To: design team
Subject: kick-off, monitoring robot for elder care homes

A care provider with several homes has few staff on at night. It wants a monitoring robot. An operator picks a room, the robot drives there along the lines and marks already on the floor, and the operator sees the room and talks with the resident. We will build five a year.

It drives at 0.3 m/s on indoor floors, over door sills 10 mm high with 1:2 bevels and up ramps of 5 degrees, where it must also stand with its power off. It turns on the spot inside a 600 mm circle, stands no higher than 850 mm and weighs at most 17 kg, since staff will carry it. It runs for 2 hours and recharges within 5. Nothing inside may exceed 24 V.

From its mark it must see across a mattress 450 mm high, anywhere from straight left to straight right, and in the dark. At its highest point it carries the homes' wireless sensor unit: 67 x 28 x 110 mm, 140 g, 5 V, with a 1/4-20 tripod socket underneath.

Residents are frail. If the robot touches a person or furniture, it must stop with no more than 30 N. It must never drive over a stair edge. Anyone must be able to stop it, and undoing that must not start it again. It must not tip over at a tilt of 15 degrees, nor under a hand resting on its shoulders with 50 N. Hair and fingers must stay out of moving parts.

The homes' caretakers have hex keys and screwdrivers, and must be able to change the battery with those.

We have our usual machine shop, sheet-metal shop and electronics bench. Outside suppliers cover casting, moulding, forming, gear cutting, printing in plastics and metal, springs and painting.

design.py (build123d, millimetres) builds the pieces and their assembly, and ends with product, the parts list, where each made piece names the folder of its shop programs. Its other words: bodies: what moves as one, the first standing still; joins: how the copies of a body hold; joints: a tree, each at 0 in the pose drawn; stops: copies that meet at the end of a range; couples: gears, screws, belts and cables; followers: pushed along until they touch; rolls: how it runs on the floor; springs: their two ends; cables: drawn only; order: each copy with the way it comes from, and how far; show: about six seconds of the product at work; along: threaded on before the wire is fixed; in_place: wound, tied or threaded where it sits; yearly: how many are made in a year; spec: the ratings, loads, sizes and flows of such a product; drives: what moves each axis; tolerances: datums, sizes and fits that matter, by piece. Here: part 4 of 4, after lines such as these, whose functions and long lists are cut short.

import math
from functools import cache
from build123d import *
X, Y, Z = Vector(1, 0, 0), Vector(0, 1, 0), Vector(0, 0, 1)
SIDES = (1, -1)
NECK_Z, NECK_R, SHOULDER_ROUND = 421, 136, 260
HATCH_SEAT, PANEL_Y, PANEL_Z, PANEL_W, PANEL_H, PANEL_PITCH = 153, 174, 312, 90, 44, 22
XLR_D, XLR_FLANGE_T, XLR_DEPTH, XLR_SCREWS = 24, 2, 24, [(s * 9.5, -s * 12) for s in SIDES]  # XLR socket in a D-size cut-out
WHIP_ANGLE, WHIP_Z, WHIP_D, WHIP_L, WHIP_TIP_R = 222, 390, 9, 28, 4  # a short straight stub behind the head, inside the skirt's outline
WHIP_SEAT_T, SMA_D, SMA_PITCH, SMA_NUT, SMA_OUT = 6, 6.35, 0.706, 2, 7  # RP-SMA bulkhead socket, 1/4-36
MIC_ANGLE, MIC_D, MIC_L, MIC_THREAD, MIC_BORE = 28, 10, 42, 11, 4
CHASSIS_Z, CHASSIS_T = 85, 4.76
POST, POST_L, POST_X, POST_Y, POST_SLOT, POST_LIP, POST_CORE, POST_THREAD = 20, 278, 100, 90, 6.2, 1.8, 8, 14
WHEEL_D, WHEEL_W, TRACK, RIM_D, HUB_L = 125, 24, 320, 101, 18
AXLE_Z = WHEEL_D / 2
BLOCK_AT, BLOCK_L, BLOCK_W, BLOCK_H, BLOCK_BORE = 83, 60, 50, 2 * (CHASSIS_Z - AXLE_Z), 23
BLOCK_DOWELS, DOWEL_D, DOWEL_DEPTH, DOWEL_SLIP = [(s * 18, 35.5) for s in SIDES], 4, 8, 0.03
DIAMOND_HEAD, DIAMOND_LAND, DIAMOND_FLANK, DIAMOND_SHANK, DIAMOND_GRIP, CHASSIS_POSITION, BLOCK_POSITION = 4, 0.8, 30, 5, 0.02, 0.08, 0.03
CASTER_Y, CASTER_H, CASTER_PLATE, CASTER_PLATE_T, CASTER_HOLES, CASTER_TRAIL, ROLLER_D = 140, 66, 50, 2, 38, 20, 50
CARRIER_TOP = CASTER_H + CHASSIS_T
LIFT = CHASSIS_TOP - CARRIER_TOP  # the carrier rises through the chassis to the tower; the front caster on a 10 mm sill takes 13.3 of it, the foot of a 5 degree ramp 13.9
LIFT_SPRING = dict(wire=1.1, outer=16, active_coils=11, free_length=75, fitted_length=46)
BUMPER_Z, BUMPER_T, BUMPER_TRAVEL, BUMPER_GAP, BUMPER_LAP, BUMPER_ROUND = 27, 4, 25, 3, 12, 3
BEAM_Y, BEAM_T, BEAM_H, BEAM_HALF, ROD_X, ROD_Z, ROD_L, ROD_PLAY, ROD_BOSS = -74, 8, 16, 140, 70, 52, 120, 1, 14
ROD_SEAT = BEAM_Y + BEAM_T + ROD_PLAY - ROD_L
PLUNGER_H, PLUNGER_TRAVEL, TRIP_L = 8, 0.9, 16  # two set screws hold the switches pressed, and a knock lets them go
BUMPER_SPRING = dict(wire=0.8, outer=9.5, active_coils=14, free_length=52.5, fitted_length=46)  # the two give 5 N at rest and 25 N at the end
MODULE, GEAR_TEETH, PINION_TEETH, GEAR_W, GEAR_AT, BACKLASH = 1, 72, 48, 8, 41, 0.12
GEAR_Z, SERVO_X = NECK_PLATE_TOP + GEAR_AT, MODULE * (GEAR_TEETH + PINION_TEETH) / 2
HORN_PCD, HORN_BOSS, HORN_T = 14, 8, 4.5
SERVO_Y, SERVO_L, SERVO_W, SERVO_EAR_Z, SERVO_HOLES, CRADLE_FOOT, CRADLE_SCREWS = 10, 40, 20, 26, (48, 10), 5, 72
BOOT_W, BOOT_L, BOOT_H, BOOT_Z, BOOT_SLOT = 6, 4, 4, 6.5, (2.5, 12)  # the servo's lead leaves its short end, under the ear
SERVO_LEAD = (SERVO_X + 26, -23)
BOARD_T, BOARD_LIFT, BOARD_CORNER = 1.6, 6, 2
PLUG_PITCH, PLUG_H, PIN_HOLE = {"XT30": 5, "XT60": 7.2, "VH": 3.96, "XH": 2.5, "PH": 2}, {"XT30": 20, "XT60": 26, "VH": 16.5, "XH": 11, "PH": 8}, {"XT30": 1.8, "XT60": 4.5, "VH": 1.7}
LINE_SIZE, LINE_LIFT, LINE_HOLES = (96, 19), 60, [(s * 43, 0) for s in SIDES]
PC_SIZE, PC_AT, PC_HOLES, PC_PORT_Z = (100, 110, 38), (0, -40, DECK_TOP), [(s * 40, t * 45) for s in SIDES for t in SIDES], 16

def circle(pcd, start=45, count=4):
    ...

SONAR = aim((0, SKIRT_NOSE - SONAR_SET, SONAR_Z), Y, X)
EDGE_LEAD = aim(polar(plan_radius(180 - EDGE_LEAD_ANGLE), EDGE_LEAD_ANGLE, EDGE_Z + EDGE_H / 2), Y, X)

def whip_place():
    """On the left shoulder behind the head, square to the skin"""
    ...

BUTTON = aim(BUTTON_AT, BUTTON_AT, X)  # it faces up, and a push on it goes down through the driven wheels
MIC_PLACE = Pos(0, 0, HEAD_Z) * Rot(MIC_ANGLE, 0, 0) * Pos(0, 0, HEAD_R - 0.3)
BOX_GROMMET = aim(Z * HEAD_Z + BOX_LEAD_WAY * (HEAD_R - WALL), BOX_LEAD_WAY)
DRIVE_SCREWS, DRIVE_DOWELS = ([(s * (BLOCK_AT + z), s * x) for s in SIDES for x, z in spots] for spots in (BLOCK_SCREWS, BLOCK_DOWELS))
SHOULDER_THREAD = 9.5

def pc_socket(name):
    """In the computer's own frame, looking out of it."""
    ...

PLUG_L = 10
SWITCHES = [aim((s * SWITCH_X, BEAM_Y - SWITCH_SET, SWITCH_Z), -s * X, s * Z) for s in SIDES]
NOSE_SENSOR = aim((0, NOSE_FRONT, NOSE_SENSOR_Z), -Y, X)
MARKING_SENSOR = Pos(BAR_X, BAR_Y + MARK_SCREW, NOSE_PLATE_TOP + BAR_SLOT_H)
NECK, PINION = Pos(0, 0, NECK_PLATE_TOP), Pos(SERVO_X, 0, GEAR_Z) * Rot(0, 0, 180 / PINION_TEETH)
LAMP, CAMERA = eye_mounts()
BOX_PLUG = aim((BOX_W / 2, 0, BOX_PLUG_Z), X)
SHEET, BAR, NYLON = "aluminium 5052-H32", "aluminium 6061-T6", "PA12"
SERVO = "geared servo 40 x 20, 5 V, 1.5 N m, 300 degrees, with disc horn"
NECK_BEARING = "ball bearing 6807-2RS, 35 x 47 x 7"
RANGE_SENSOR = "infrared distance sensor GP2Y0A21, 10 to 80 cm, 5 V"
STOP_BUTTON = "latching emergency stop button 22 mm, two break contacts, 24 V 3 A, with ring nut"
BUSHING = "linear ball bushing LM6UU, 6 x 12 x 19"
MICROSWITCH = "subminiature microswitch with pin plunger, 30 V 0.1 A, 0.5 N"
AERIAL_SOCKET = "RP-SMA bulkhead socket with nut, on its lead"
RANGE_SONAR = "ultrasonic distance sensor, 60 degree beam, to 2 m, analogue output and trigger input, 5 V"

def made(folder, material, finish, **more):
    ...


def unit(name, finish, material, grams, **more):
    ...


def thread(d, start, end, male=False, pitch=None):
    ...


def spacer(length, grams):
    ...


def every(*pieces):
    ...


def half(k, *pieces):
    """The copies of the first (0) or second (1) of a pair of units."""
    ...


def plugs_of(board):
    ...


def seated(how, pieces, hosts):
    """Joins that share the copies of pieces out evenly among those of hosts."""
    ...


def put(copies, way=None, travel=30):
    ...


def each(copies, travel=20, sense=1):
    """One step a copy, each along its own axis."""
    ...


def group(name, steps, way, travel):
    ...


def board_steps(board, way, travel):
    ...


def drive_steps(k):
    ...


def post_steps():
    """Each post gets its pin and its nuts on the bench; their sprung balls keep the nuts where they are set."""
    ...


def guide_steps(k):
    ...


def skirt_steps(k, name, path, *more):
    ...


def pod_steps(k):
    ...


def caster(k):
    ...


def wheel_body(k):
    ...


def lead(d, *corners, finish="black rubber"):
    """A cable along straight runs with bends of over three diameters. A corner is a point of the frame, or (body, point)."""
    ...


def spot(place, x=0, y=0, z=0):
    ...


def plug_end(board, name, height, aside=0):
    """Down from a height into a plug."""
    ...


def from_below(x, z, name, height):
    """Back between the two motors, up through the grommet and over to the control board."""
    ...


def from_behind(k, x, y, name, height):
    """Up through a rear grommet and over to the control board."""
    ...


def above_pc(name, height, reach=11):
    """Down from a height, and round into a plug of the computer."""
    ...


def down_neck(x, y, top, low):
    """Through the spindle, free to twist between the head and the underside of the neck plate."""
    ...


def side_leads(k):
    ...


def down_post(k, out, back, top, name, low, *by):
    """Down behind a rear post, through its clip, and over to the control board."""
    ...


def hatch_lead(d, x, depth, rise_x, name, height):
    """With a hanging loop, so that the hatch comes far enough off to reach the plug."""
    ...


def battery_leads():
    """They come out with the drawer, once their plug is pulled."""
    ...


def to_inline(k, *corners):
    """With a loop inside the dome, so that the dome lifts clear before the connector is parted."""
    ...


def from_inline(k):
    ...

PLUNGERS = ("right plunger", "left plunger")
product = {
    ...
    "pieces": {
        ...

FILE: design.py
        "Caster guide pin": unit("shoulder screw 6 x 60, M5, hardened and ground", "blackened steel", "steel", 17, threads=[thread(5, (0, 0, 0), (0, 0, -SHOULDER_THREAD), male=True)]),
        "Bumper": made("bumper", NYLON, "black plastic"),
        "Bumper insert": dict(bought="INSERT M5x10"),
        "Bumper rod": unit("shoulder screw 6 x 120, M5, hardened and ground", "blackened steel", "steel", 31, threads=[thread(5, (0, 0, 0), (0, 0, -SHOULDER_THREAD), male=True)]),
        "Bumper spring": made("bumper_spring", "stainless steel 304", "stainless steel"),
        "Bumper guide": made("bumper_guide", NYLON, "black plastic"),
        "Guide insert": dict(bought="INSERT M4x8"),
        "Guide screw": dict(bought="ISO4762 M4x12"),
        "Bumper bushing": unit(BUSHING, "steel", "steel", 8),
        "Guide sleeve": made("guide_sleeve", BAR, "aluminium"),
        "Trip insert": dict(bought="INSERT M4x8"),
        "Trip screw": dict(bought="ISO4026 M4x16"),
        "Trip nut": dict(bought="ISO4032 M4"),
        "Bumper switch": unit(MICROSWITCH, "black plastic", "PBT", 2),
        "Switch plunger": unit(MICROSWITCH, "red plastic", "PBT", 0.1),
        "Switch screw": dict(bought="TAPPING 2.2x13"),
        "Corner range sensor": unit(RANGE_SENSOR, "black plastic", "ABS", 4),
        "Corner sensor screw": dict(bought="TAPPING 2.9x9.5"),
        "Front range sensor": unit(RANGE_SONAR, "black plastic", "FR4", 5),
        "Front sensor screw": dict(bought="TAPPING 2.9x9.5"),
        "Cliff sensor": unit("infrared distance sensor GP2Y0A41, 4 to 30 cm, 5 V", "black plastic", "ABS", 4),
        "Cliff sensor screw": dict(bought="ISO7380 M3x6"),
        "Nose block": made("nose_block", NYLON, "black plastic"),
        "Nose block screw": dict(bought="ISO4762 M4x12"),
        "Nose insert": dict(bought="INSERT M3x6"),
        "Nose plate": made("nose_plate", SHEET, "aluminium"),
        "Nose plate screw": dict(bought="ISO7380 M3x8"),
        "Nose bar": made("nose_bar", BAR, "aluminium"),
        "Nose bar screw": dict(bought="ISO7380 M3x10"),
        "Marking sensor": unit("diffuse photoelectric sensor for floor markings, red light, 5 to 160 mm, 12 V, NPN", "black plastic", "ABS", 3),
        "Marking sensor screw": dict(bought="ISO7380 M3x16"),
        "Nose range sensor": unit(RANGE_SENSOR, "black plastic", "ABS", 4),
        "Nose sensor screw": dict(bought="TAPPING 2.9x9.5"),
        "Line board": made("line_board", "FR4", "black"),
        "Line board spacer": spacer(LINE_LIFT, 13),
        "Line board screw": dict(bought="ISO7380 M3x5"),
        "Battery rail": made("battery_rail", NYLON, "black plastic"),
        "Rail screw": dict(bought="ISO4762 M4x12"),
        "Rail insert": dict(bought="INSERT M4x8"),
        "Battery tray": made("tray", NYLON, "black plastic"),
        "Tray screw": dict(bought="ISO4762 M4x12"),
        "Battery": unit("sealed lead battery 12 V 12 Ah, 151 x 98 x 95, 6.3 mm tabs", "dark grey plastic", "ABS", 3900),
        "Battery pad": made("battery_pad", "foam", "black foam"),
        "Battery strap": made("strap", NYLON, "black plastic"),
        "Strap screw": dict(bought="ISO4762 M4x16"),
        "Battery pillar": made("pillar", BAR, "aluminium"),
        "Pillar screw": dict(bought="ISO4762 M4x16"),
        "Control board": made("control_board", "FR4", "green"),
        "Control board spacer": spacer(BOARD_LIFT, 1.4),
        "Control board screw": dict(bought="ISO7380 M3x5"),
        "Post": made("post", "aluminium 6063-T6", "aluminium"),
        "Post dowel": dict(bought="ISO2338 6x12"),
        "Rest pin": unit("slotted spring pin ISO 8752 4 x 20", "blackened steel", "spring steel", 1.2),
        "Post foot screw": dict(bought="ISO4762 M5x16"),
        "Post top screw": dict(bought="ISO4762 M5x16"),
        "Slot nut": unit("T-slot nut M5 with sprung ball, for slot 6", "zinc steel", "steel", 2, threads=[thread(5, (0, 0, 1), (0, 0, -3.4))]),
        "Deck screw": dict(bought="ISO7380 M5x8"),
        "Cable clip": unit("nylon cable clamp 12 mm, for M5", "black plastic", "PA6", 1.5),
        "Fuse holder": unit("in-line blade fuse holder with lug and cap, fuse 15 A 32 V", "black plastic", "PA6", 14),
        "Holder insert": dict(bought="INSERT M4x8"),
        "Holder screw": dict(bought="ISO7380 M4x10"),
        "Clip screw": dict(bought="ISO7380 M5x8"),
        "Deck": made("deck", SHEET, "aluminium"),
        "Computer": unit("fanless computer with wireless LAN, starts when its supply comes on, 9 to 19 V, 15 W", "dark grey paint", "aluminium", 620,
                         threads=[*[thread(3, (x, y, 0), (x, y, 8)) for x, y in PC_HOLES], thread(SMA_D, *[tuple(spot(pc_socket("aerial"), z=z)) for z in (0, SMA_OUT)], male=True, pitch=SMA_PITCH)]),
        "Computer screw": dict(bought="ISO7380 M3x8"),
        "USB plug": unit("USB A plug, moulded on its lead", "black plastic", "PVC", 7),
        "Supply plug": unit("DC plug 5.5 x 2.5, moulded on its lead, 5 A", "black plastic", "PVC", 5),
        "Jack plug": unit("3.5 mm jack plug, three poles, moulded on its lead", "black plastic", "PVC", 3),
        "Aerial plug": unit("RP-SMA plug, crimped on its lead", "brass", "brass", 3, threads=[thread(SMA_D, (0, 0, 1), (0, 0, SMA_OUT), pitch=SMA_PITCH)]),
        "Power board": made("power_board", "FR4", "green"),
        "Power board spacer": spacer(BOARD_LIFT, 1.4),
        "Power board screw": dict(bought="ISO7380 M3x5"),
        "Plug XT30": unit("XT30 connector, board socket with keyed plug, 15 A", "yellow plastic", "PA6", 2),
        "Plug XT60": unit("XT60 connector, board socket with keyed plug, 30 A", "yellow plastic", "PA6", 7),
        "Plug VH2": unit("JST VH connector, 2 poles, board socket with keyed plug, 10 A", "white plastic", "PA6", 2),
        "Plug VH3": unit("JST VH connector, 3 poles, board socket with keyed plug, 10 A", "white plastic", "PA6", 3),
        "Plug XH2": unit("JST XH connector, 2 poles, board socket with keyed plug, 3 A", "white plastic", "PA6", 0.5),
        "Plug XH3": unit("JST XH connector, 3 poles, board socket with keyed plug, 3 A", "white plastic", "PA6", 0.8),
        "Plug XH4": unit("JST XH connector, 4 poles, board socket with keyed plug, 3 A", "white plastic", "PA6", 1.0),
        "Plug XH5": unit("JST XH connector, 5 poles, board socket with keyed plug, 3 A", "white plastic", "PA6", 1.2),
        "Plug XH6": unit("JST XH connector, 6 poles, board socket with keyed plug, 3 A", "white plastic", "PA6", 1.5),
        "Plug XH8": unit("JST XH connector, 8 poles, board socket with keyed plug, 3 A", "white plastic", "PA6", 2),
        "Plug XH9": unit("JST XH connector, 9 poles, board socket with keyed plug, 3 A", "white plastic", "PA6", 2.2),
        "Plug XH10": unit("JST XH connector, 10 poles, board socket with keyed plug, 3 A", "white plastic", "PA6", 2.5),
        "Plug PH2": unit("JST PH connector, 2 poles, board socket with keyed plug, 2 A", "white plastic", "PA6", 0.3),
        "Plug PH3": unit("JST PH connector, 3 poles, board socket with keyed plug, 2 A", "white plastic", "PA6", 0.4),
        "Plug PH4": unit("JST PH connector, 4 poles, board socket with keyed plug, 2 A", "white plastic", "PA6", 0.5),
        "Plug PH5": unit("JST PH connector, 5 poles, board socket with keyed plug, 2 A", "white plastic", "PA6", 0.6),
        "Neck plate": made("neck_plate", SHEET, "aluminium"),
        "Neck housing": made("neck_housing", BAR, "aluminium"),
        "Housing screw": dict(bought="ISO4762 M4x12"),
        "Stop pin": unit("slotted spring pin ISO 8752 4 x 45", "blackened steel", "spring steel", 2.8),
        "Neck bearing inner ring": unit(NECK_BEARING, "steel", "steel", 11),
        "Neck bearing outer ring": unit(NECK_BEARING, "steel", "steel", 18),
        "Neck spacer": made("neck_spacer", BAR, "aluminium"),
        "Spindle spacer": made("spindle_spacer", BAR, "aluminium"),
        "Spindle": made("spindle", BAR, "aluminium"),
        "Circlip": unit("retaining ring without lugs, for shaft 35, groove 33 x 1.6", "blackened steel", "spring steel", 4, flexible=True),
        "Stop lug": unit("slotted spring pin ISO 8752 4 x 16", "blackened steel", "spring steel", 1),
        "Neck gear": made("neck_gear", "acetal (POM)", "white plastic"),
        "Servo cradle": made("servo_cradle", NYLON, "black plastic"),
        "Cradle screw": dict(bought="ISO4762 M4x10"),
        "Servo": unit(SERVO, "black plastic", "PA6", 55),
        "Servo screw": dict(bought="TAPPING 2.9x13"),
        "Servo horn": unit(SERVO, "aluminium", "aluminium", 5, threads=[thread(3, (x, y, 0), (x, y, -HORN_T)) for x, y in circle(HORN_PCD)]),
        "Pinion": made("pinion", "acetal (POM)", "white plastic"),
        "Pinion screw": dict(bought="ISO4762 M3x12"),
        "Front skirt": made("front_skirt", NYLON, "white paint"),
        "Rear skirt": made("rear_skirt", NYLON, "white paint"),
        "Skirt insert": dict(bought="INSERT M4x8"),
        "Skirt screw": dict(bought="ISO4762 M4x12"),
        "Rear range sensor": unit(RANGE_SONAR, "black plastic", "FR4", 5),
        "Rear sensor screw": dict(bought="TAPPING 2.9x9.5"),
        "Switching edge": unit("self-adhesive switching edge 20 x 15, with 8k2 end resistor, 24 V 10 mA", "black rubber", "rubber EPDM", 80),
        "Body": made("body", NYLON, "white paint"),
        "Body screw": dict(bought="ISO4762 M4x10"),
        "Speaker": unit("loudspeaker 50 mm, 8 ohm, 2 W", "black plastic", "steel", 45),
        "Speaker screw": dict(bought="TAPPING 2.9x9.5"),
        "Pod": made("pod", NYLON, "black paint"),
        "Pod insert": dict(bought="INSERT M3x6"),
        "Pod screw": dict(bought="ISO7380 M3x12"),
        "Whip": unit(f"stub whip aerial 2.4 GHz, quarter wave, straight, {WHIP_D} x {WHIP_L}, sheathed, with knurled RP-SMA foot", "black plastic", "PVC", 4, threads=[thread(SMA_D, (0, 0, SMA_NUT), (0, 0, SMA_OUT + 1), pitch=SMA_PITCH)]),
        "Aerial socket": unit(AERIAL_SOCKET, "brass", "brass", 4, threads=[thread(SMA_D, (0, 0, -WHIP_SEAT_T), (0, 0, SMA_OUT), male=True, pitch=SMA_PITCH)]),
        "Whip nut": unit(AERIAL_SOCKET, "brass", "brass", 0.4, threads=[thread(SMA_D, (0, 0, 0), (0, 0, SMA_NUT), pitch=SMA_PITCH)]),
        "Hatch": made("hatch", NYLON, "white paint"),
        "Hatch insert": dict(bought="INSERT M4x8"),
        "Hatch screw": dict(bought="ISO7380 M4x10"),
        "Stop button": unit(STOP_BUTTON, "red plastic", "PA6", 35, threads=[thread(22, (0, 0, 0), (0, 0, -14), male=True, pitch=1)]),
        "Stop button nut": unit(STOP_BUTTON, "black plastic", "PA6", 2, threads=[thread(22, (0, 0, 0), (0, 0, 4), pitch=1)]),
        "Main switch": dict(bought="SWITCH rocker"),
        "Charging socket": unit("XLR panel socket, 4 poles, female, D size, 10 A", "black plastic", "PA6", 20),
        "Socket screw": dict(bought="TAPPING 2.9x9.5"),
        "Collar": made("collar", NYLON, "white paint"),
        "Collar screw": dict(bought="ISO4762 M4x10"),
        "Chest bead": unit("EPDM round cord 4 mm, cut to length", "black rubber", "rubber EPDM", 16),
        "Felt ring": made("felt_ring", "felt", "black felt"),
        "Head base": made("head_base", NYLON, "black plastic"),
        "Hub screw": dict(bought="ISO4762 M4x25"),
        "Head insert": dict(bought="INSERT M4x8"),
        "Head screw": dict(bought="ISO7380 M4x10"),
        "Camera": unit("USB board camera 32 x 32 with wide lens, infrared sensitive, 5 V 1 W", "black plastic", "FR4", 14),
        "Head connector": unit("in-line connector, socket with plug, keyed for its lead, 3 A", "black plastic", "PA6", 2),
        "Lamp board": made("lamp_board", "FR4", "black"),
        "Eye mount screw": dict(bought="TAPPING 2.2x9.5"),
        "Eye seal": made("eye_seal", "foam", "black foam"),
        "Head": made("head", NYLON, "white paint"),
        "Eye": made("eye", "acrylic", "smoked black"),
        "Microphone stalk": made("microphone_stalk", "aluminium 7075-T6", "aluminium", threads=[thread(8, (0, 0, -2), (0, 0, -MIC_THREAD), male=True, pitch=1)]),
        "Microphone nut": dict(bought="ISO4035 M8x1"),
        "Microphone": unit("electret microphone with 10 mm cap, 2 V", "black plastic", "ABS", 1),
        "Top box": unit("wireless network sensor unit with tripod socket, 5 V 3 W", "white plastic", "ABS", 140, inside="black plastic", threads=[thread(6.35, (0, 0, 0), (0, 0, 9), pitch=1.27)]),
        "Tripod screw": unit("socket screw 1/4-20 UNC x 1/2", "zinc steel", "steel", 6, threads=[thread(6.35, (0, 0, 0), (0, 0, -12.7), male=True, pitch=1.27)]),
        "Top box plug": unit("slim DC plug 4.0 x 1.7, moulded on its lead", "black plastic", "PVC", 2),
    },
    "bodies": {
        "frame": ["Chassis-1"],
        "right wheel": wheel_body(0),
        "left wheel": wheel_body(1),
        "front fork": ["Caster fork-1"],
        "front roller": ["Caster roller-1"],
        "rear carrier": every("Caster carrier", "Caster guide pin", "Guide pin nut", "Rear caster screw") + ["Caster plate-2"],
        "rear fork": ["Caster fork-2"],
        "rear roller": ["Caster roller-2"],
        "bumper": every("Bumper", "Bumper insert", "Bumper rod", "Trip insert", "Trip screw", "Trip nut", "Corner range sensor", "Corner sensor screw", "Front range sensor", "Front sensor screw",
                        "Nose insert", "Nose plate", "Nose plate screw", "Nose bar", "Nose bar screw", "Marking sensor", "Marking sensor screw"),
        **{name: half(k, "Switch plunger") for k, name in enumerate(PLUNGERS)},
        "head": every("Head", "Head base", "Spindle", "Neck bearing inner ring", "Spindle spacer", "Circlip", "Stop lug", "Neck gear", "Hub screw", "Head insert", "Head screw", "Camera", "Lamp board", "Eye mount screw",
                      "Eye", "Eye seal", "Microphone stalk", "Microphone nut", "Microphone", "Top box", "Tripod screw", "Top box plug", "Small grommet", "Head connector") + plugs_of("Lamp"),
        "pinion": every("Pinion", "Servo horn", "Pinion screw"),
    },
    # Wheel screws, the couplings' set screws and the pinion's screws go in with thread locker
    "joins": [
        *seated("press", "Drive dowel", "Drive block"), *seated("press", "Diamond pin", "Drive block"), *seated("press", "Axle bearing inner ring", "Axle"), *seated("press", "Neck bearing inner ring", "Spindle"),
        *seated("press", "Stop pin", "Neck housing"), *seated("press", "Stop pin", "Neck plate"), *seated("press", "Stop lug", "Spindle"), *seated("snap", "Circlip", "Spindle"),
        *seated("press", "Post dowel", "Chassis"), *seated("press", "Rest pin", "Post"),
        # The inserts are knurled and melted in
        *seated("press", "Bumper insert", "Bumper"), *seated("press", "Trip insert", "Bumper"), *seated("press", "Guide insert", "Bumper guide"), *seated("press", "Nose insert", "Bumper"),
        *seated("press", "Rail insert", "Battery rail"), *seated("press", "Holder insert", "Battery tray"),
        *seated("press", "Skirt insert", ["Front skirt-1", "Rear skirt-1"]), *seated("press", "Pod insert", "Pod"), *seated("press", "Hatch insert", "Body"), *seated("press", "Head insert", "Head base"),
        # The plugs are held by their sockets' spring contacts, and the main switch by its own sprung wings
        *seated("press", "USB plug", "Computer"), *seated("press", "Supply plug", "Computer"), *seated("press", "Jack plug", "Computer"), *seated("press", "Top box plug", "Top box"), *seated("press", "Main switch", "Hatch"),
        *seated("snap", "Grommet", "Chassis"), *seated("snap", "Rear grommet", "Chassis"), *seated("snap", "Small grommet", "Head"), *seated("snap", "Neck grommet", "Neck plate"), *seated("snap", "Head connector", "Head base"),
        *seated("glue", "Caster bushing", "Spring tower"), *seated("glue", "Battery pad", "Battery strap"), *seated("glue", "Chest bead", "Body"), *seated("glue", "Felt ring", "Collar"),
        *seated("glue", "Eye", "Head"), *seated("glue", "Eye seal", "Head base"), *seated("glue", "Microphone", "Microphone stalk"), *seated("glue", "Switching edge", "Rear skirt"),
        # Only the socket is soldered; its plug pulls out, but is drawn in one with it
        *[join for board in ("Control", "Power", "Line", "Lamp") for join in seated("solder", plugs_of(board), f"{board} board")],
    ],
    "joints": [
        {"name": "right wheel", "type": "hinge", "on": "frame", "moves": "right wheel", "at": [TRACK / 2, 0, AXLE_Z], "axis": [1, 0, 0]},
        {"name": "left wheel", "type": "hinge", "on": "frame", "moves": "left wheel", "at": [-TRACK / 2, 0, AXLE_Z], "axis": [1, 0, 0]},
        {"name": "front swivel", "type": "hinge", "on": "frame", "moves": "front fork", "at": [0, -CASTER_Y, CASTER_H - 9], "axis": [0, 0, 1]},
        {"name": "front roller", "type": "hinge", "on": "front fork", "moves": "front roller", "at": [0, CASTER_TRAIL - CASTER_Y, ROLLER_D / 2], "axis": [1, 0, 0]},
        {"name": "rear lift", "type": "slide", "on": "frame", "moves": "rear carrier", "at": [0, CASTER_Y, CARRIER_TOP], "axis": [0, 0, 1], "range": [0, LIFT]},
        {"name": "rear swivel", "type": "hinge", "on": "rear carrier", "moves": "rear fork", "at": [0, CASTER_Y, CASTER_H - 9], "axis": [0, 0, 1]},
        {"name": "rear roller", "type": "hinge", "on": "rear fork", "moves": "rear roller", "at": [0, CASTER_TRAIL + CASTER_Y, ROLLER_D / 2], "axis": [1, 0, 0]},
        {"name": "bumper", "type": "slide", "on": "frame", "moves": "bumper", "at": [0, BEAM_Y, ROD_Z], "axis": [0, 1, 0], "range": [0, BUMPER_TRAVEL]},
        *[{"name": name, "type": "slide", "on": "frame", "moves": name, "at": list(place.position), "axis": [0, 1, 0], "range": [0, PLUNGER_TRAVEL]} for name, place in zip(PLUNGERS, SWITCHES)],
        {"name": "head pan", "type": "hinge", "on": "frame", "moves": "head", "at": [0, 0, NECK_Z], "axis": [0, 0, 1], "range": [-90, 90]},
        {"name": "servo", "type": "hinge", "on": "frame", "moves": "pinion", "at": [SERVO_X, 0, GEAR_Z], "axis": [0, 0, 1]},
    ],
    "stops": [
        {"joint": "rear lift", "at": 0, "between": ["Caster guide pin-1", "Caster bushing-2"]},
        {"joint": "rear lift", "at": LIFT, "between": ["Caster carrier-1", "Spring tower-1"]},
        {"joint": "bumper", "at": 0, "between": ["Bumper-1", "Bumper guide-1"]},
        {"joint": "bumper", "at": BUMPER_TRAVEL, "between": ["Bumper-1", "Bumper guide-1"]},
    ],
    "couples": [{"follows": "servo", "drive": "head pan", "ratio": -GEAR_TEETH / PINION_TEETH, "between": ["Pinion-1", "Neck gear-1"]}],
    "followers": [{"joint": name, "between": pair, "toward": 1} for name, *pair in zip(PLUNGERS, every("Switch plunger"), every("Trip screw"))],
    "springs": [
        {"copy": "Caster spring-1", "from": ["rear carrier", [0, CASTER_Y, CARRIER_TOP]], "to": ["frame", [0, CASTER_Y, CARRIER_TOP + LIFT_SPRING["fitted_length"]]]},
        *[{"copy": copy, "from": ["bumper", [s * ROD_X, ROD_SEAT, ROD_Z]], "to": ["frame", [s * ROD_X, ROD_SEAT + BUMPER_SPRING["fitted_length"], ROD_Z]]} for s, copy in zip(SIDES, every("Bumper spring"))],
    ],
    "rolls": {"along": [0, -1, 0], "wheels": [["right wheel", "Tyre-1"], ["left wheel", "Tyre-2"], ["front roller", "Caster roller-1"], ["rear roller", "Caster roller-2"]]},

    "drives": [
        # 15 kg on a 5 degree ramp at 0.3 m/s2 asks 0.7 N m of each wheel, and a bevelled 10 mm sill 1.8
        # The 36 x 57 motor gives 0.031 N m at 4500 rpm, and 0.08 at the bridge's limit of 3.5 A; through 90:1 at 43 % that is 1.2 and 3.1 N m.
        # The worm locks itself, so the robot stands on the ramp with no power. 46 rpm is 0.3 m/s; near an obstacle and in reverse it drives at 0.1
        *[{"joint": f"{side} wheel", "by": half(k, "Gearmotor", "Gearmotor shaft"), "rated": 1, "peak": 3, "speed": 276} for k, side in enumerate(("right", "left"))],
        # 1.5 N m at stall through 72:48 at 90 % gives 2.0 N m. The stop pins catch the head at 95 degrees, which is 143 of the servo's 150
        {"joint": "head pan", "by": ["Servo-1", "Servo horn-1"], "rated": 0.6, "peak": 1.8, "speed": 45},
    ],
    # Rails
    #   12 V, 10 A at most: battery (XT60), 15 A fuse in its lead, 10 A fuse on the power board, main switch (VH), and a transistor that cuts all load under 10.9 V and closes again over 12.1.
    #   Through resettable fuses it feeds the computer (1.3 A) and the control board's logic. At 11.4 V the controller calls the operator, halts the computer and switches its supply off;
    #   it switches it on again when the mains plug goes in, and the computer starts by itself.
    #   12 V head rail, 1.1 A: through the stop button's first contact. It feeds the servo's converter and the relay's coil, and stays on at the charger.
    #   12 V drive rail (XT30), 8 A at most: through a transistor and the relay in series. The relay closes first, on no current, and the transistor then charges the rail at under 1 A.
    #   It feeds the two H-bridges only, over a shunt. Dropped, the relay puts 1 ohm across the rail, which brakes both motors through the bridges' diodes.
    #   5 V, 2 A, power board: top box and the two amplifiers. 5 V, 1 A, control board: controller, stop logic, encoders, sensors. 5 V, 2 A, control board: servo (VH, which fits no sensor's socket).
    #   Mains: a unit with two outputs on the XLR plug, whose fourth pole is bridged to ground. Its 15 V, 4 A supply carries the robot, and parts the battery from the load while it does.
    #   Its three-stage charger (14.4 V, 3.5 A, float 13.65) reaches only the battery, through a 5 A fuse: 2 hours of bulk and 2 of taper make up a 2 hour run, and then it floats.
    # Stops, none of which needs the controller
    #   A latch enables relay, transistor and bridges. The stop button's second contact, the mains plug, and a watchdog that runs out 20 ms after the controller's sensor scan stops, each clear it.
    #   Only a fresh pulse sets it again, which the controller gives on the operator's command, and only if it has seen the drive rail dead.
    #   Through comparators and gates, the bumper and the four front cliff sensors brake all forward drive, the switching edge and the four rear ones all reverse drive; so does a broken lead.
    #   The controller also slows to 0.1 m/s for what the range sensors see within 600, and stops when the shunt shows that the shell is pushing on something.
    # Each wheel motor: a DRV8871, limited to 3.5 A, and one lead, shared with its encoder, with two poles of its plug to each motor core.
    # Both leads are alike: plus on poles 1 and 2 turns the shaft clockwise, seen from its end. That is forward on the left; the control board reverses the right bridge behind its gates.
    # Servo, lamp board, line board, marking sensor, six range sensors, eight cliff sensors, two bumper switches, switching edge: a lead each to the control board.
    # Camera, microphone and aerial: a lead each to the computer, which talks to the control board by a USB serial lead. Speakers: a lead each from the power board. No fan.
    # The top box's plug and the aerial's socket go through their holes from inside; the microphone is soldered on once its lead is through the stalk.
    # The cores of a lead are drawn as one round cable, and the plugs on sensors and tabs as part of them
    "cables": [
        *side_leads(0), *side_leads(1), *battery_leads(),
        lead(2.5, spot(NOSE_SENSOR, -5, 9.5, 3), spot(NOSE_SENSOR, -46, 9.5, 3), (-46, -188, 76), (-40, -168, 78), (-34, -100, 78), (0, -70, 78), *from_below(0, 78, "nose range", 134)),
        lead(3, *plug_end("Line", "control", 66)[::-1], *from_below(0, 66, "line", 121)),
        lead(1.8, *[("bumper", point) for point in (spot(MARKING_SENSOR, 4.7, 10.5, -8), (8, -214, 55), (8, -204, 69))], (8, -169, 73), (36, -169, 73), (32, -110, 77), (0, -64, 72), *from_below(0, 72, "marking", 139), finish="grey rubber"),
        lead(2.5, spot(SONAR, 0, 0, -BOARD_T), spot(SONAR, 0, 0, -14), (-64, 178, 72), *from_behind(1, 2, 3, "rear range", 128)),
        lead(2.5, spot(EDGE_LEAD), spot(EDGE_LEAD, z=-18), (80, 160, 72), *from_behind(0, 2, 3, "edge", 128)),
        lead(4.5, *plug_end("Power", "drives", 322)[::-1], (-119, 52, 322), *down_post(1, 2, 2.5, 322, "drives", 133)),
        lead(4, *plug_end("Power", "logic", 312)[::-1], (-114.5, 35, 312), *down_post(1, -2.5, -2.5, 312, "logic", 129, (-66, 108, 129))),
        hatch_lead(4.5, -PANEL_PITCH, 17.1, -48, "switch", 322), hatch_lead(5, PANEL_PITCH, XLR_DEPTH, -8, "charge", 316),
        lead(3, spot(BUTTON, z=-40), spot(BUTTON, z=-52), (50, 135, 325), *plug_end("Power", "stop", 315)),
        lead(3, *plug_end("Power", "computer", 326)[::-1], *above_pc("supply", 326)),
        lead(2.5, *plug_end("Power", "sound", 312)[::-1], *above_pc("sound", 312, 9)),
        lead(3.5, *above_pc("control", 322, 13)[::-1], (119, 45, 322), *down_post(0, 2, 2.5, 322, "computer", 133)),
        lead(2.5, spot(NECK, SERVO_X, SERVO_Y - SERVO_L / 2 - BOOT_L, BOOT_Z), spot(NECK, SERVO_X, SERVO_LEAD[1], BOOT_Z), spot(NECK, *SERVO_LEAD, 11), (*SERVO_LEAD, 348), (114, 60, 330), *down_post(0, -3, -1, 310, "servo", 124)),
        lead(2.5, spot(whip_place(), z=-12), spot(whip_place(), z=-18), (-91, 60, 383), (-85, 10, 383), (-85, 10, 330), *above_pc("aerial", 326)),
        lead(4, ("head", spot(CAMERA, z=-8)), ("head", spot(CAMERA, z=-45)), *down_neck(-6, -6, 480, 338), *above_pc("camera", 336, 14)),
        lead(2.5, ("head", spot(LAMP, z=-PLUG_H["XH"])), ("head", spot(LAMP, z=-45)), *down_neck(6, -6, 480, 340), (100, -6, 335), (123, 50, 312), *down_post(0, 2.5, -3, 300, "lamp", 114)),
        lead(2.5, *to_inline(1, spot(MIC_PLACE, z=MIC_L - 5), spot(MIC_PLACE, z=-80), (-25, 10, 490), (-45, 45, 570), (-25, 90, 540))),
        lead(2.5, *from_inline(1), *down_neck(-6, 6, 465, 348), *above_pc("microphone", 345, 9)),
        lead(3, *to_inline(0, spot(BOX_PLUG, z=PLUG_L), spot(BOX_PLUG, z=PLUG_L + 11), spot(BOX_GROMMET, z=14), spot(BOX_GROMMET, z=-40), (60, 5, 480), (85, 45, 545), (30, 92, 530))),
        lead(3, *from_inline(0), *down_neck(6, 6, 465, 342), *plug_end("Power", "top box", 322)),
    ],
    "order": [
        put("Chassis"), put("Post dowel", Z), put(every("Grommet", "Rear grommet"), Z), *drive_steps(0), *drive_steps(1), put("Drive screw", Z),
        *post_steps(), put("Post foot screw", -Z), put("Cliff sensor", -Z), put("Cliff sensor screw", -Z),
        put("Caster block", -Z), put(caster(0), -Z), put("Front caster screw", -Z, 70),
        *group("tower", [put("Spring tower"), *each("Caster bushing", 45)], Z, 30), put("Tower screw", Z, 40), put("Caster spring", -Z, 60),
        *group("rear caster", [put("Caster carrier"), put(caster(1), -Z), put("Rear caster screw", -Z, 70)], -Z, 40), put("Caster guide pin", Z, 80), put("Guide pin nut", -Z),
        *group("nose", [put("Nose block"), put("Nose range sensor", -Y), put("Nose sensor screw", -Y)], -Y, 40), put("Nose block screw", Z),
        *group("bumper", [
            put("Bumper"), put("Bumper insert", Y), put("Trip insert", Y), put("Nose insert", Z), *each("Corner range sensor", sense=-1), *each("Corner sensor screw"),
            *each("Front range sensor", sense=-1), *each("Front sensor screw"), *guide_steps(0), *guide_steps(1),
            put("Bumper rod", Y, 140), put("Trip screw", Y), put("Trip nut", Y),
            *group("nose plate", [put("Nose bar"), put("Marking sensor", -Z), put("Marking sensor screw", -Z), put("Nose plate", -Z), put("Nose bar screw", -Z)], Z, 30), put("Nose plate screw", Z)], -Z, 70), put("Guide screw", Z),
        put("Line board spacer", -Z), *board_steps("Line", -Z, 30), put("Line board screw", -Z),
        put("Control board spacer", Z), *board_steps("Control", Z, 300), put("Control board screw", Z),
        *[step for k in (0, 1) for step in group(f"rail {k + 1}", [put(half(k, "Battery rail")), put(half(k, "Rail insert"), Y)], Z, 300)], put("Rail screw", Z), put("Cable clip", Y), *each("Clip screw"),
        *group("deck", [put("Deck"), put("Computer", Z), put("Computer screw", -Z), put("Power board spacer", Z), *board_steps("Power", Z, 50), put("Power board screw", Z)], Z, 180),
        *each("Deck screw"),
        # The outer rings slide in the housing. A sleeve backs the upper inner ring from below while the spindle is pressed in, and then drives the lower inner ring up to the spacer
        *group("neck", [
            put("Neck housing"), put(half(0, "Neck bearing inner ring", "Neck bearing outer ring"), -Z, 40), put("Stop pin", Z, 50), *group("spindle", [put("Spindle"), put("Stop lug", -Y)], Z, 50),
            put("Spindle spacer", -Z), put("Neck spacer", -Z), put(half(1, "Neck bearing inner ring", "Neck bearing outer ring"), -Z), put("Circlip", -Z), put("Neck plate", -Z), put("Housing screw", -Z), put("Neck grommet", -Z),
            put("Servo cradle", Z), put("Cradle screw", Z), put(every("Servo", "Servo horn"), X, 40), put("Servo screw", Z), put("Neck gear", Z), put("Pinion", Z), put("Pinion screw", Z)], Z, 30),
        # The leads to the head are laid through the spindle and plugged in while the frame is open
        put("Post top screw", Z), put("Jack plug", X, 15), put(every("USB plug", "Supply plug"), X, 160),
        *group("body", [put("Body"), put("Hatch insert", Y), *pod_steps(0), *pod_steps(1), *each("Aerial socket", sense=-1), *each("Whip nut"), *each("Whip"), *each("Stop button", 60), *each("Stop button nut", 40)], Z, 320),
        put("Body screw", Z, 60), {"put": every("Aerial plug"), "path": [[-10, 0, 0], [0, 0, 36], [0, -200, 0]]},
        put("Collar", Z, 160), put("Collar screw", Z, 60), {"put": every("Chest bead"), "in_place": "wound"}, put("Felt ring", Z),
        *group("head base", [put("Head base"), *each("Head insert"), put("Camera", Y), *board_steps("Lamp", Y, 30), put("Eye mount screw", Y), *each("Eye seal")], Z, 30), put("Hub screw", Z), put("Head connector", Z),
        *group("head", [put("Head"), *each("Eye", sense=-1), *each("Microphone stalk"), *each("Microphone nut"), *each("Microphone"), *each("Small grommet"), put("Top box", Z), put("Tripod screw", -Z), put("Top box plug", X)], Z, 130), *each("Head screw"),
        # The skirt halves come off with all else in place
        *skirt_steps(0, "Front skirt", [[0, 0, 36], [0, -260, 0]]),
        *skirt_steps(1, "Rear skirt", [[0, 260, 0]], put("Rear range sensor", -Y), put("Rear sensor screw", -Y), put("Switching edge", Y)), put("Skirt screw", -Z, 80),
        # The battery is strapped into its drawer on the bench
        *group("drawer", [put("Battery tray"), put("Holder insert", Z), put("Fuse holder", Z), put("Holder screw", Z), put("Battery pillar", Z), put("Pillar screw", -Z), put("Battery", Z, 120),
                          *group("strap", [put("Battery strap"), put("Battery pad", -Z)], Z, 30), put("Strap screw", Z)], Y, 350), put("Tray screw", Y),
        *group("hatch", [put("Hatch"), put("Main switch", Y), put("Charging socket", Y), put("Socket screw", Y)], Y, 60), put("Hatch screw", Y),
    ],
    "show": [
        {"move": {"roll": 300}, "seconds": 1.5},
        {"move": {"head pan": 60}, "seconds": 1.4},
        {"move": {"head pan": -60}, "seconds": 2.7},
        {"move": {"head pan": 0, "roll": 0}, "seconds": 3},
    ],
    "tolerances": {
        "Chassis": {"general": "ISO 2768-mK", "datums": [[POST_X, 0, 0], *[[x, y, CHASSIS_T / 2] for x, y in DRIVE_DOWELS[::2]]],
                    "features": [{"at": [x, y, CHASSIS_T / 2], "size": "H7", "position": CHASSIS_POSITION} for x, y in DRIVE_DOWELS]},
        "Drive block": {"general": "ISO 2768-mK", "features": [{"at": [x, (BLOCK_H - DOWEL_DEPTH) / 2, z], "size": "H7", "position": BLOCK_POSITION} for x, z in BLOCK_DOWELS]},
    },
    "spec": {"grams": 15000, "volts": 12, "watts": 35, "run_hours": 2},
}
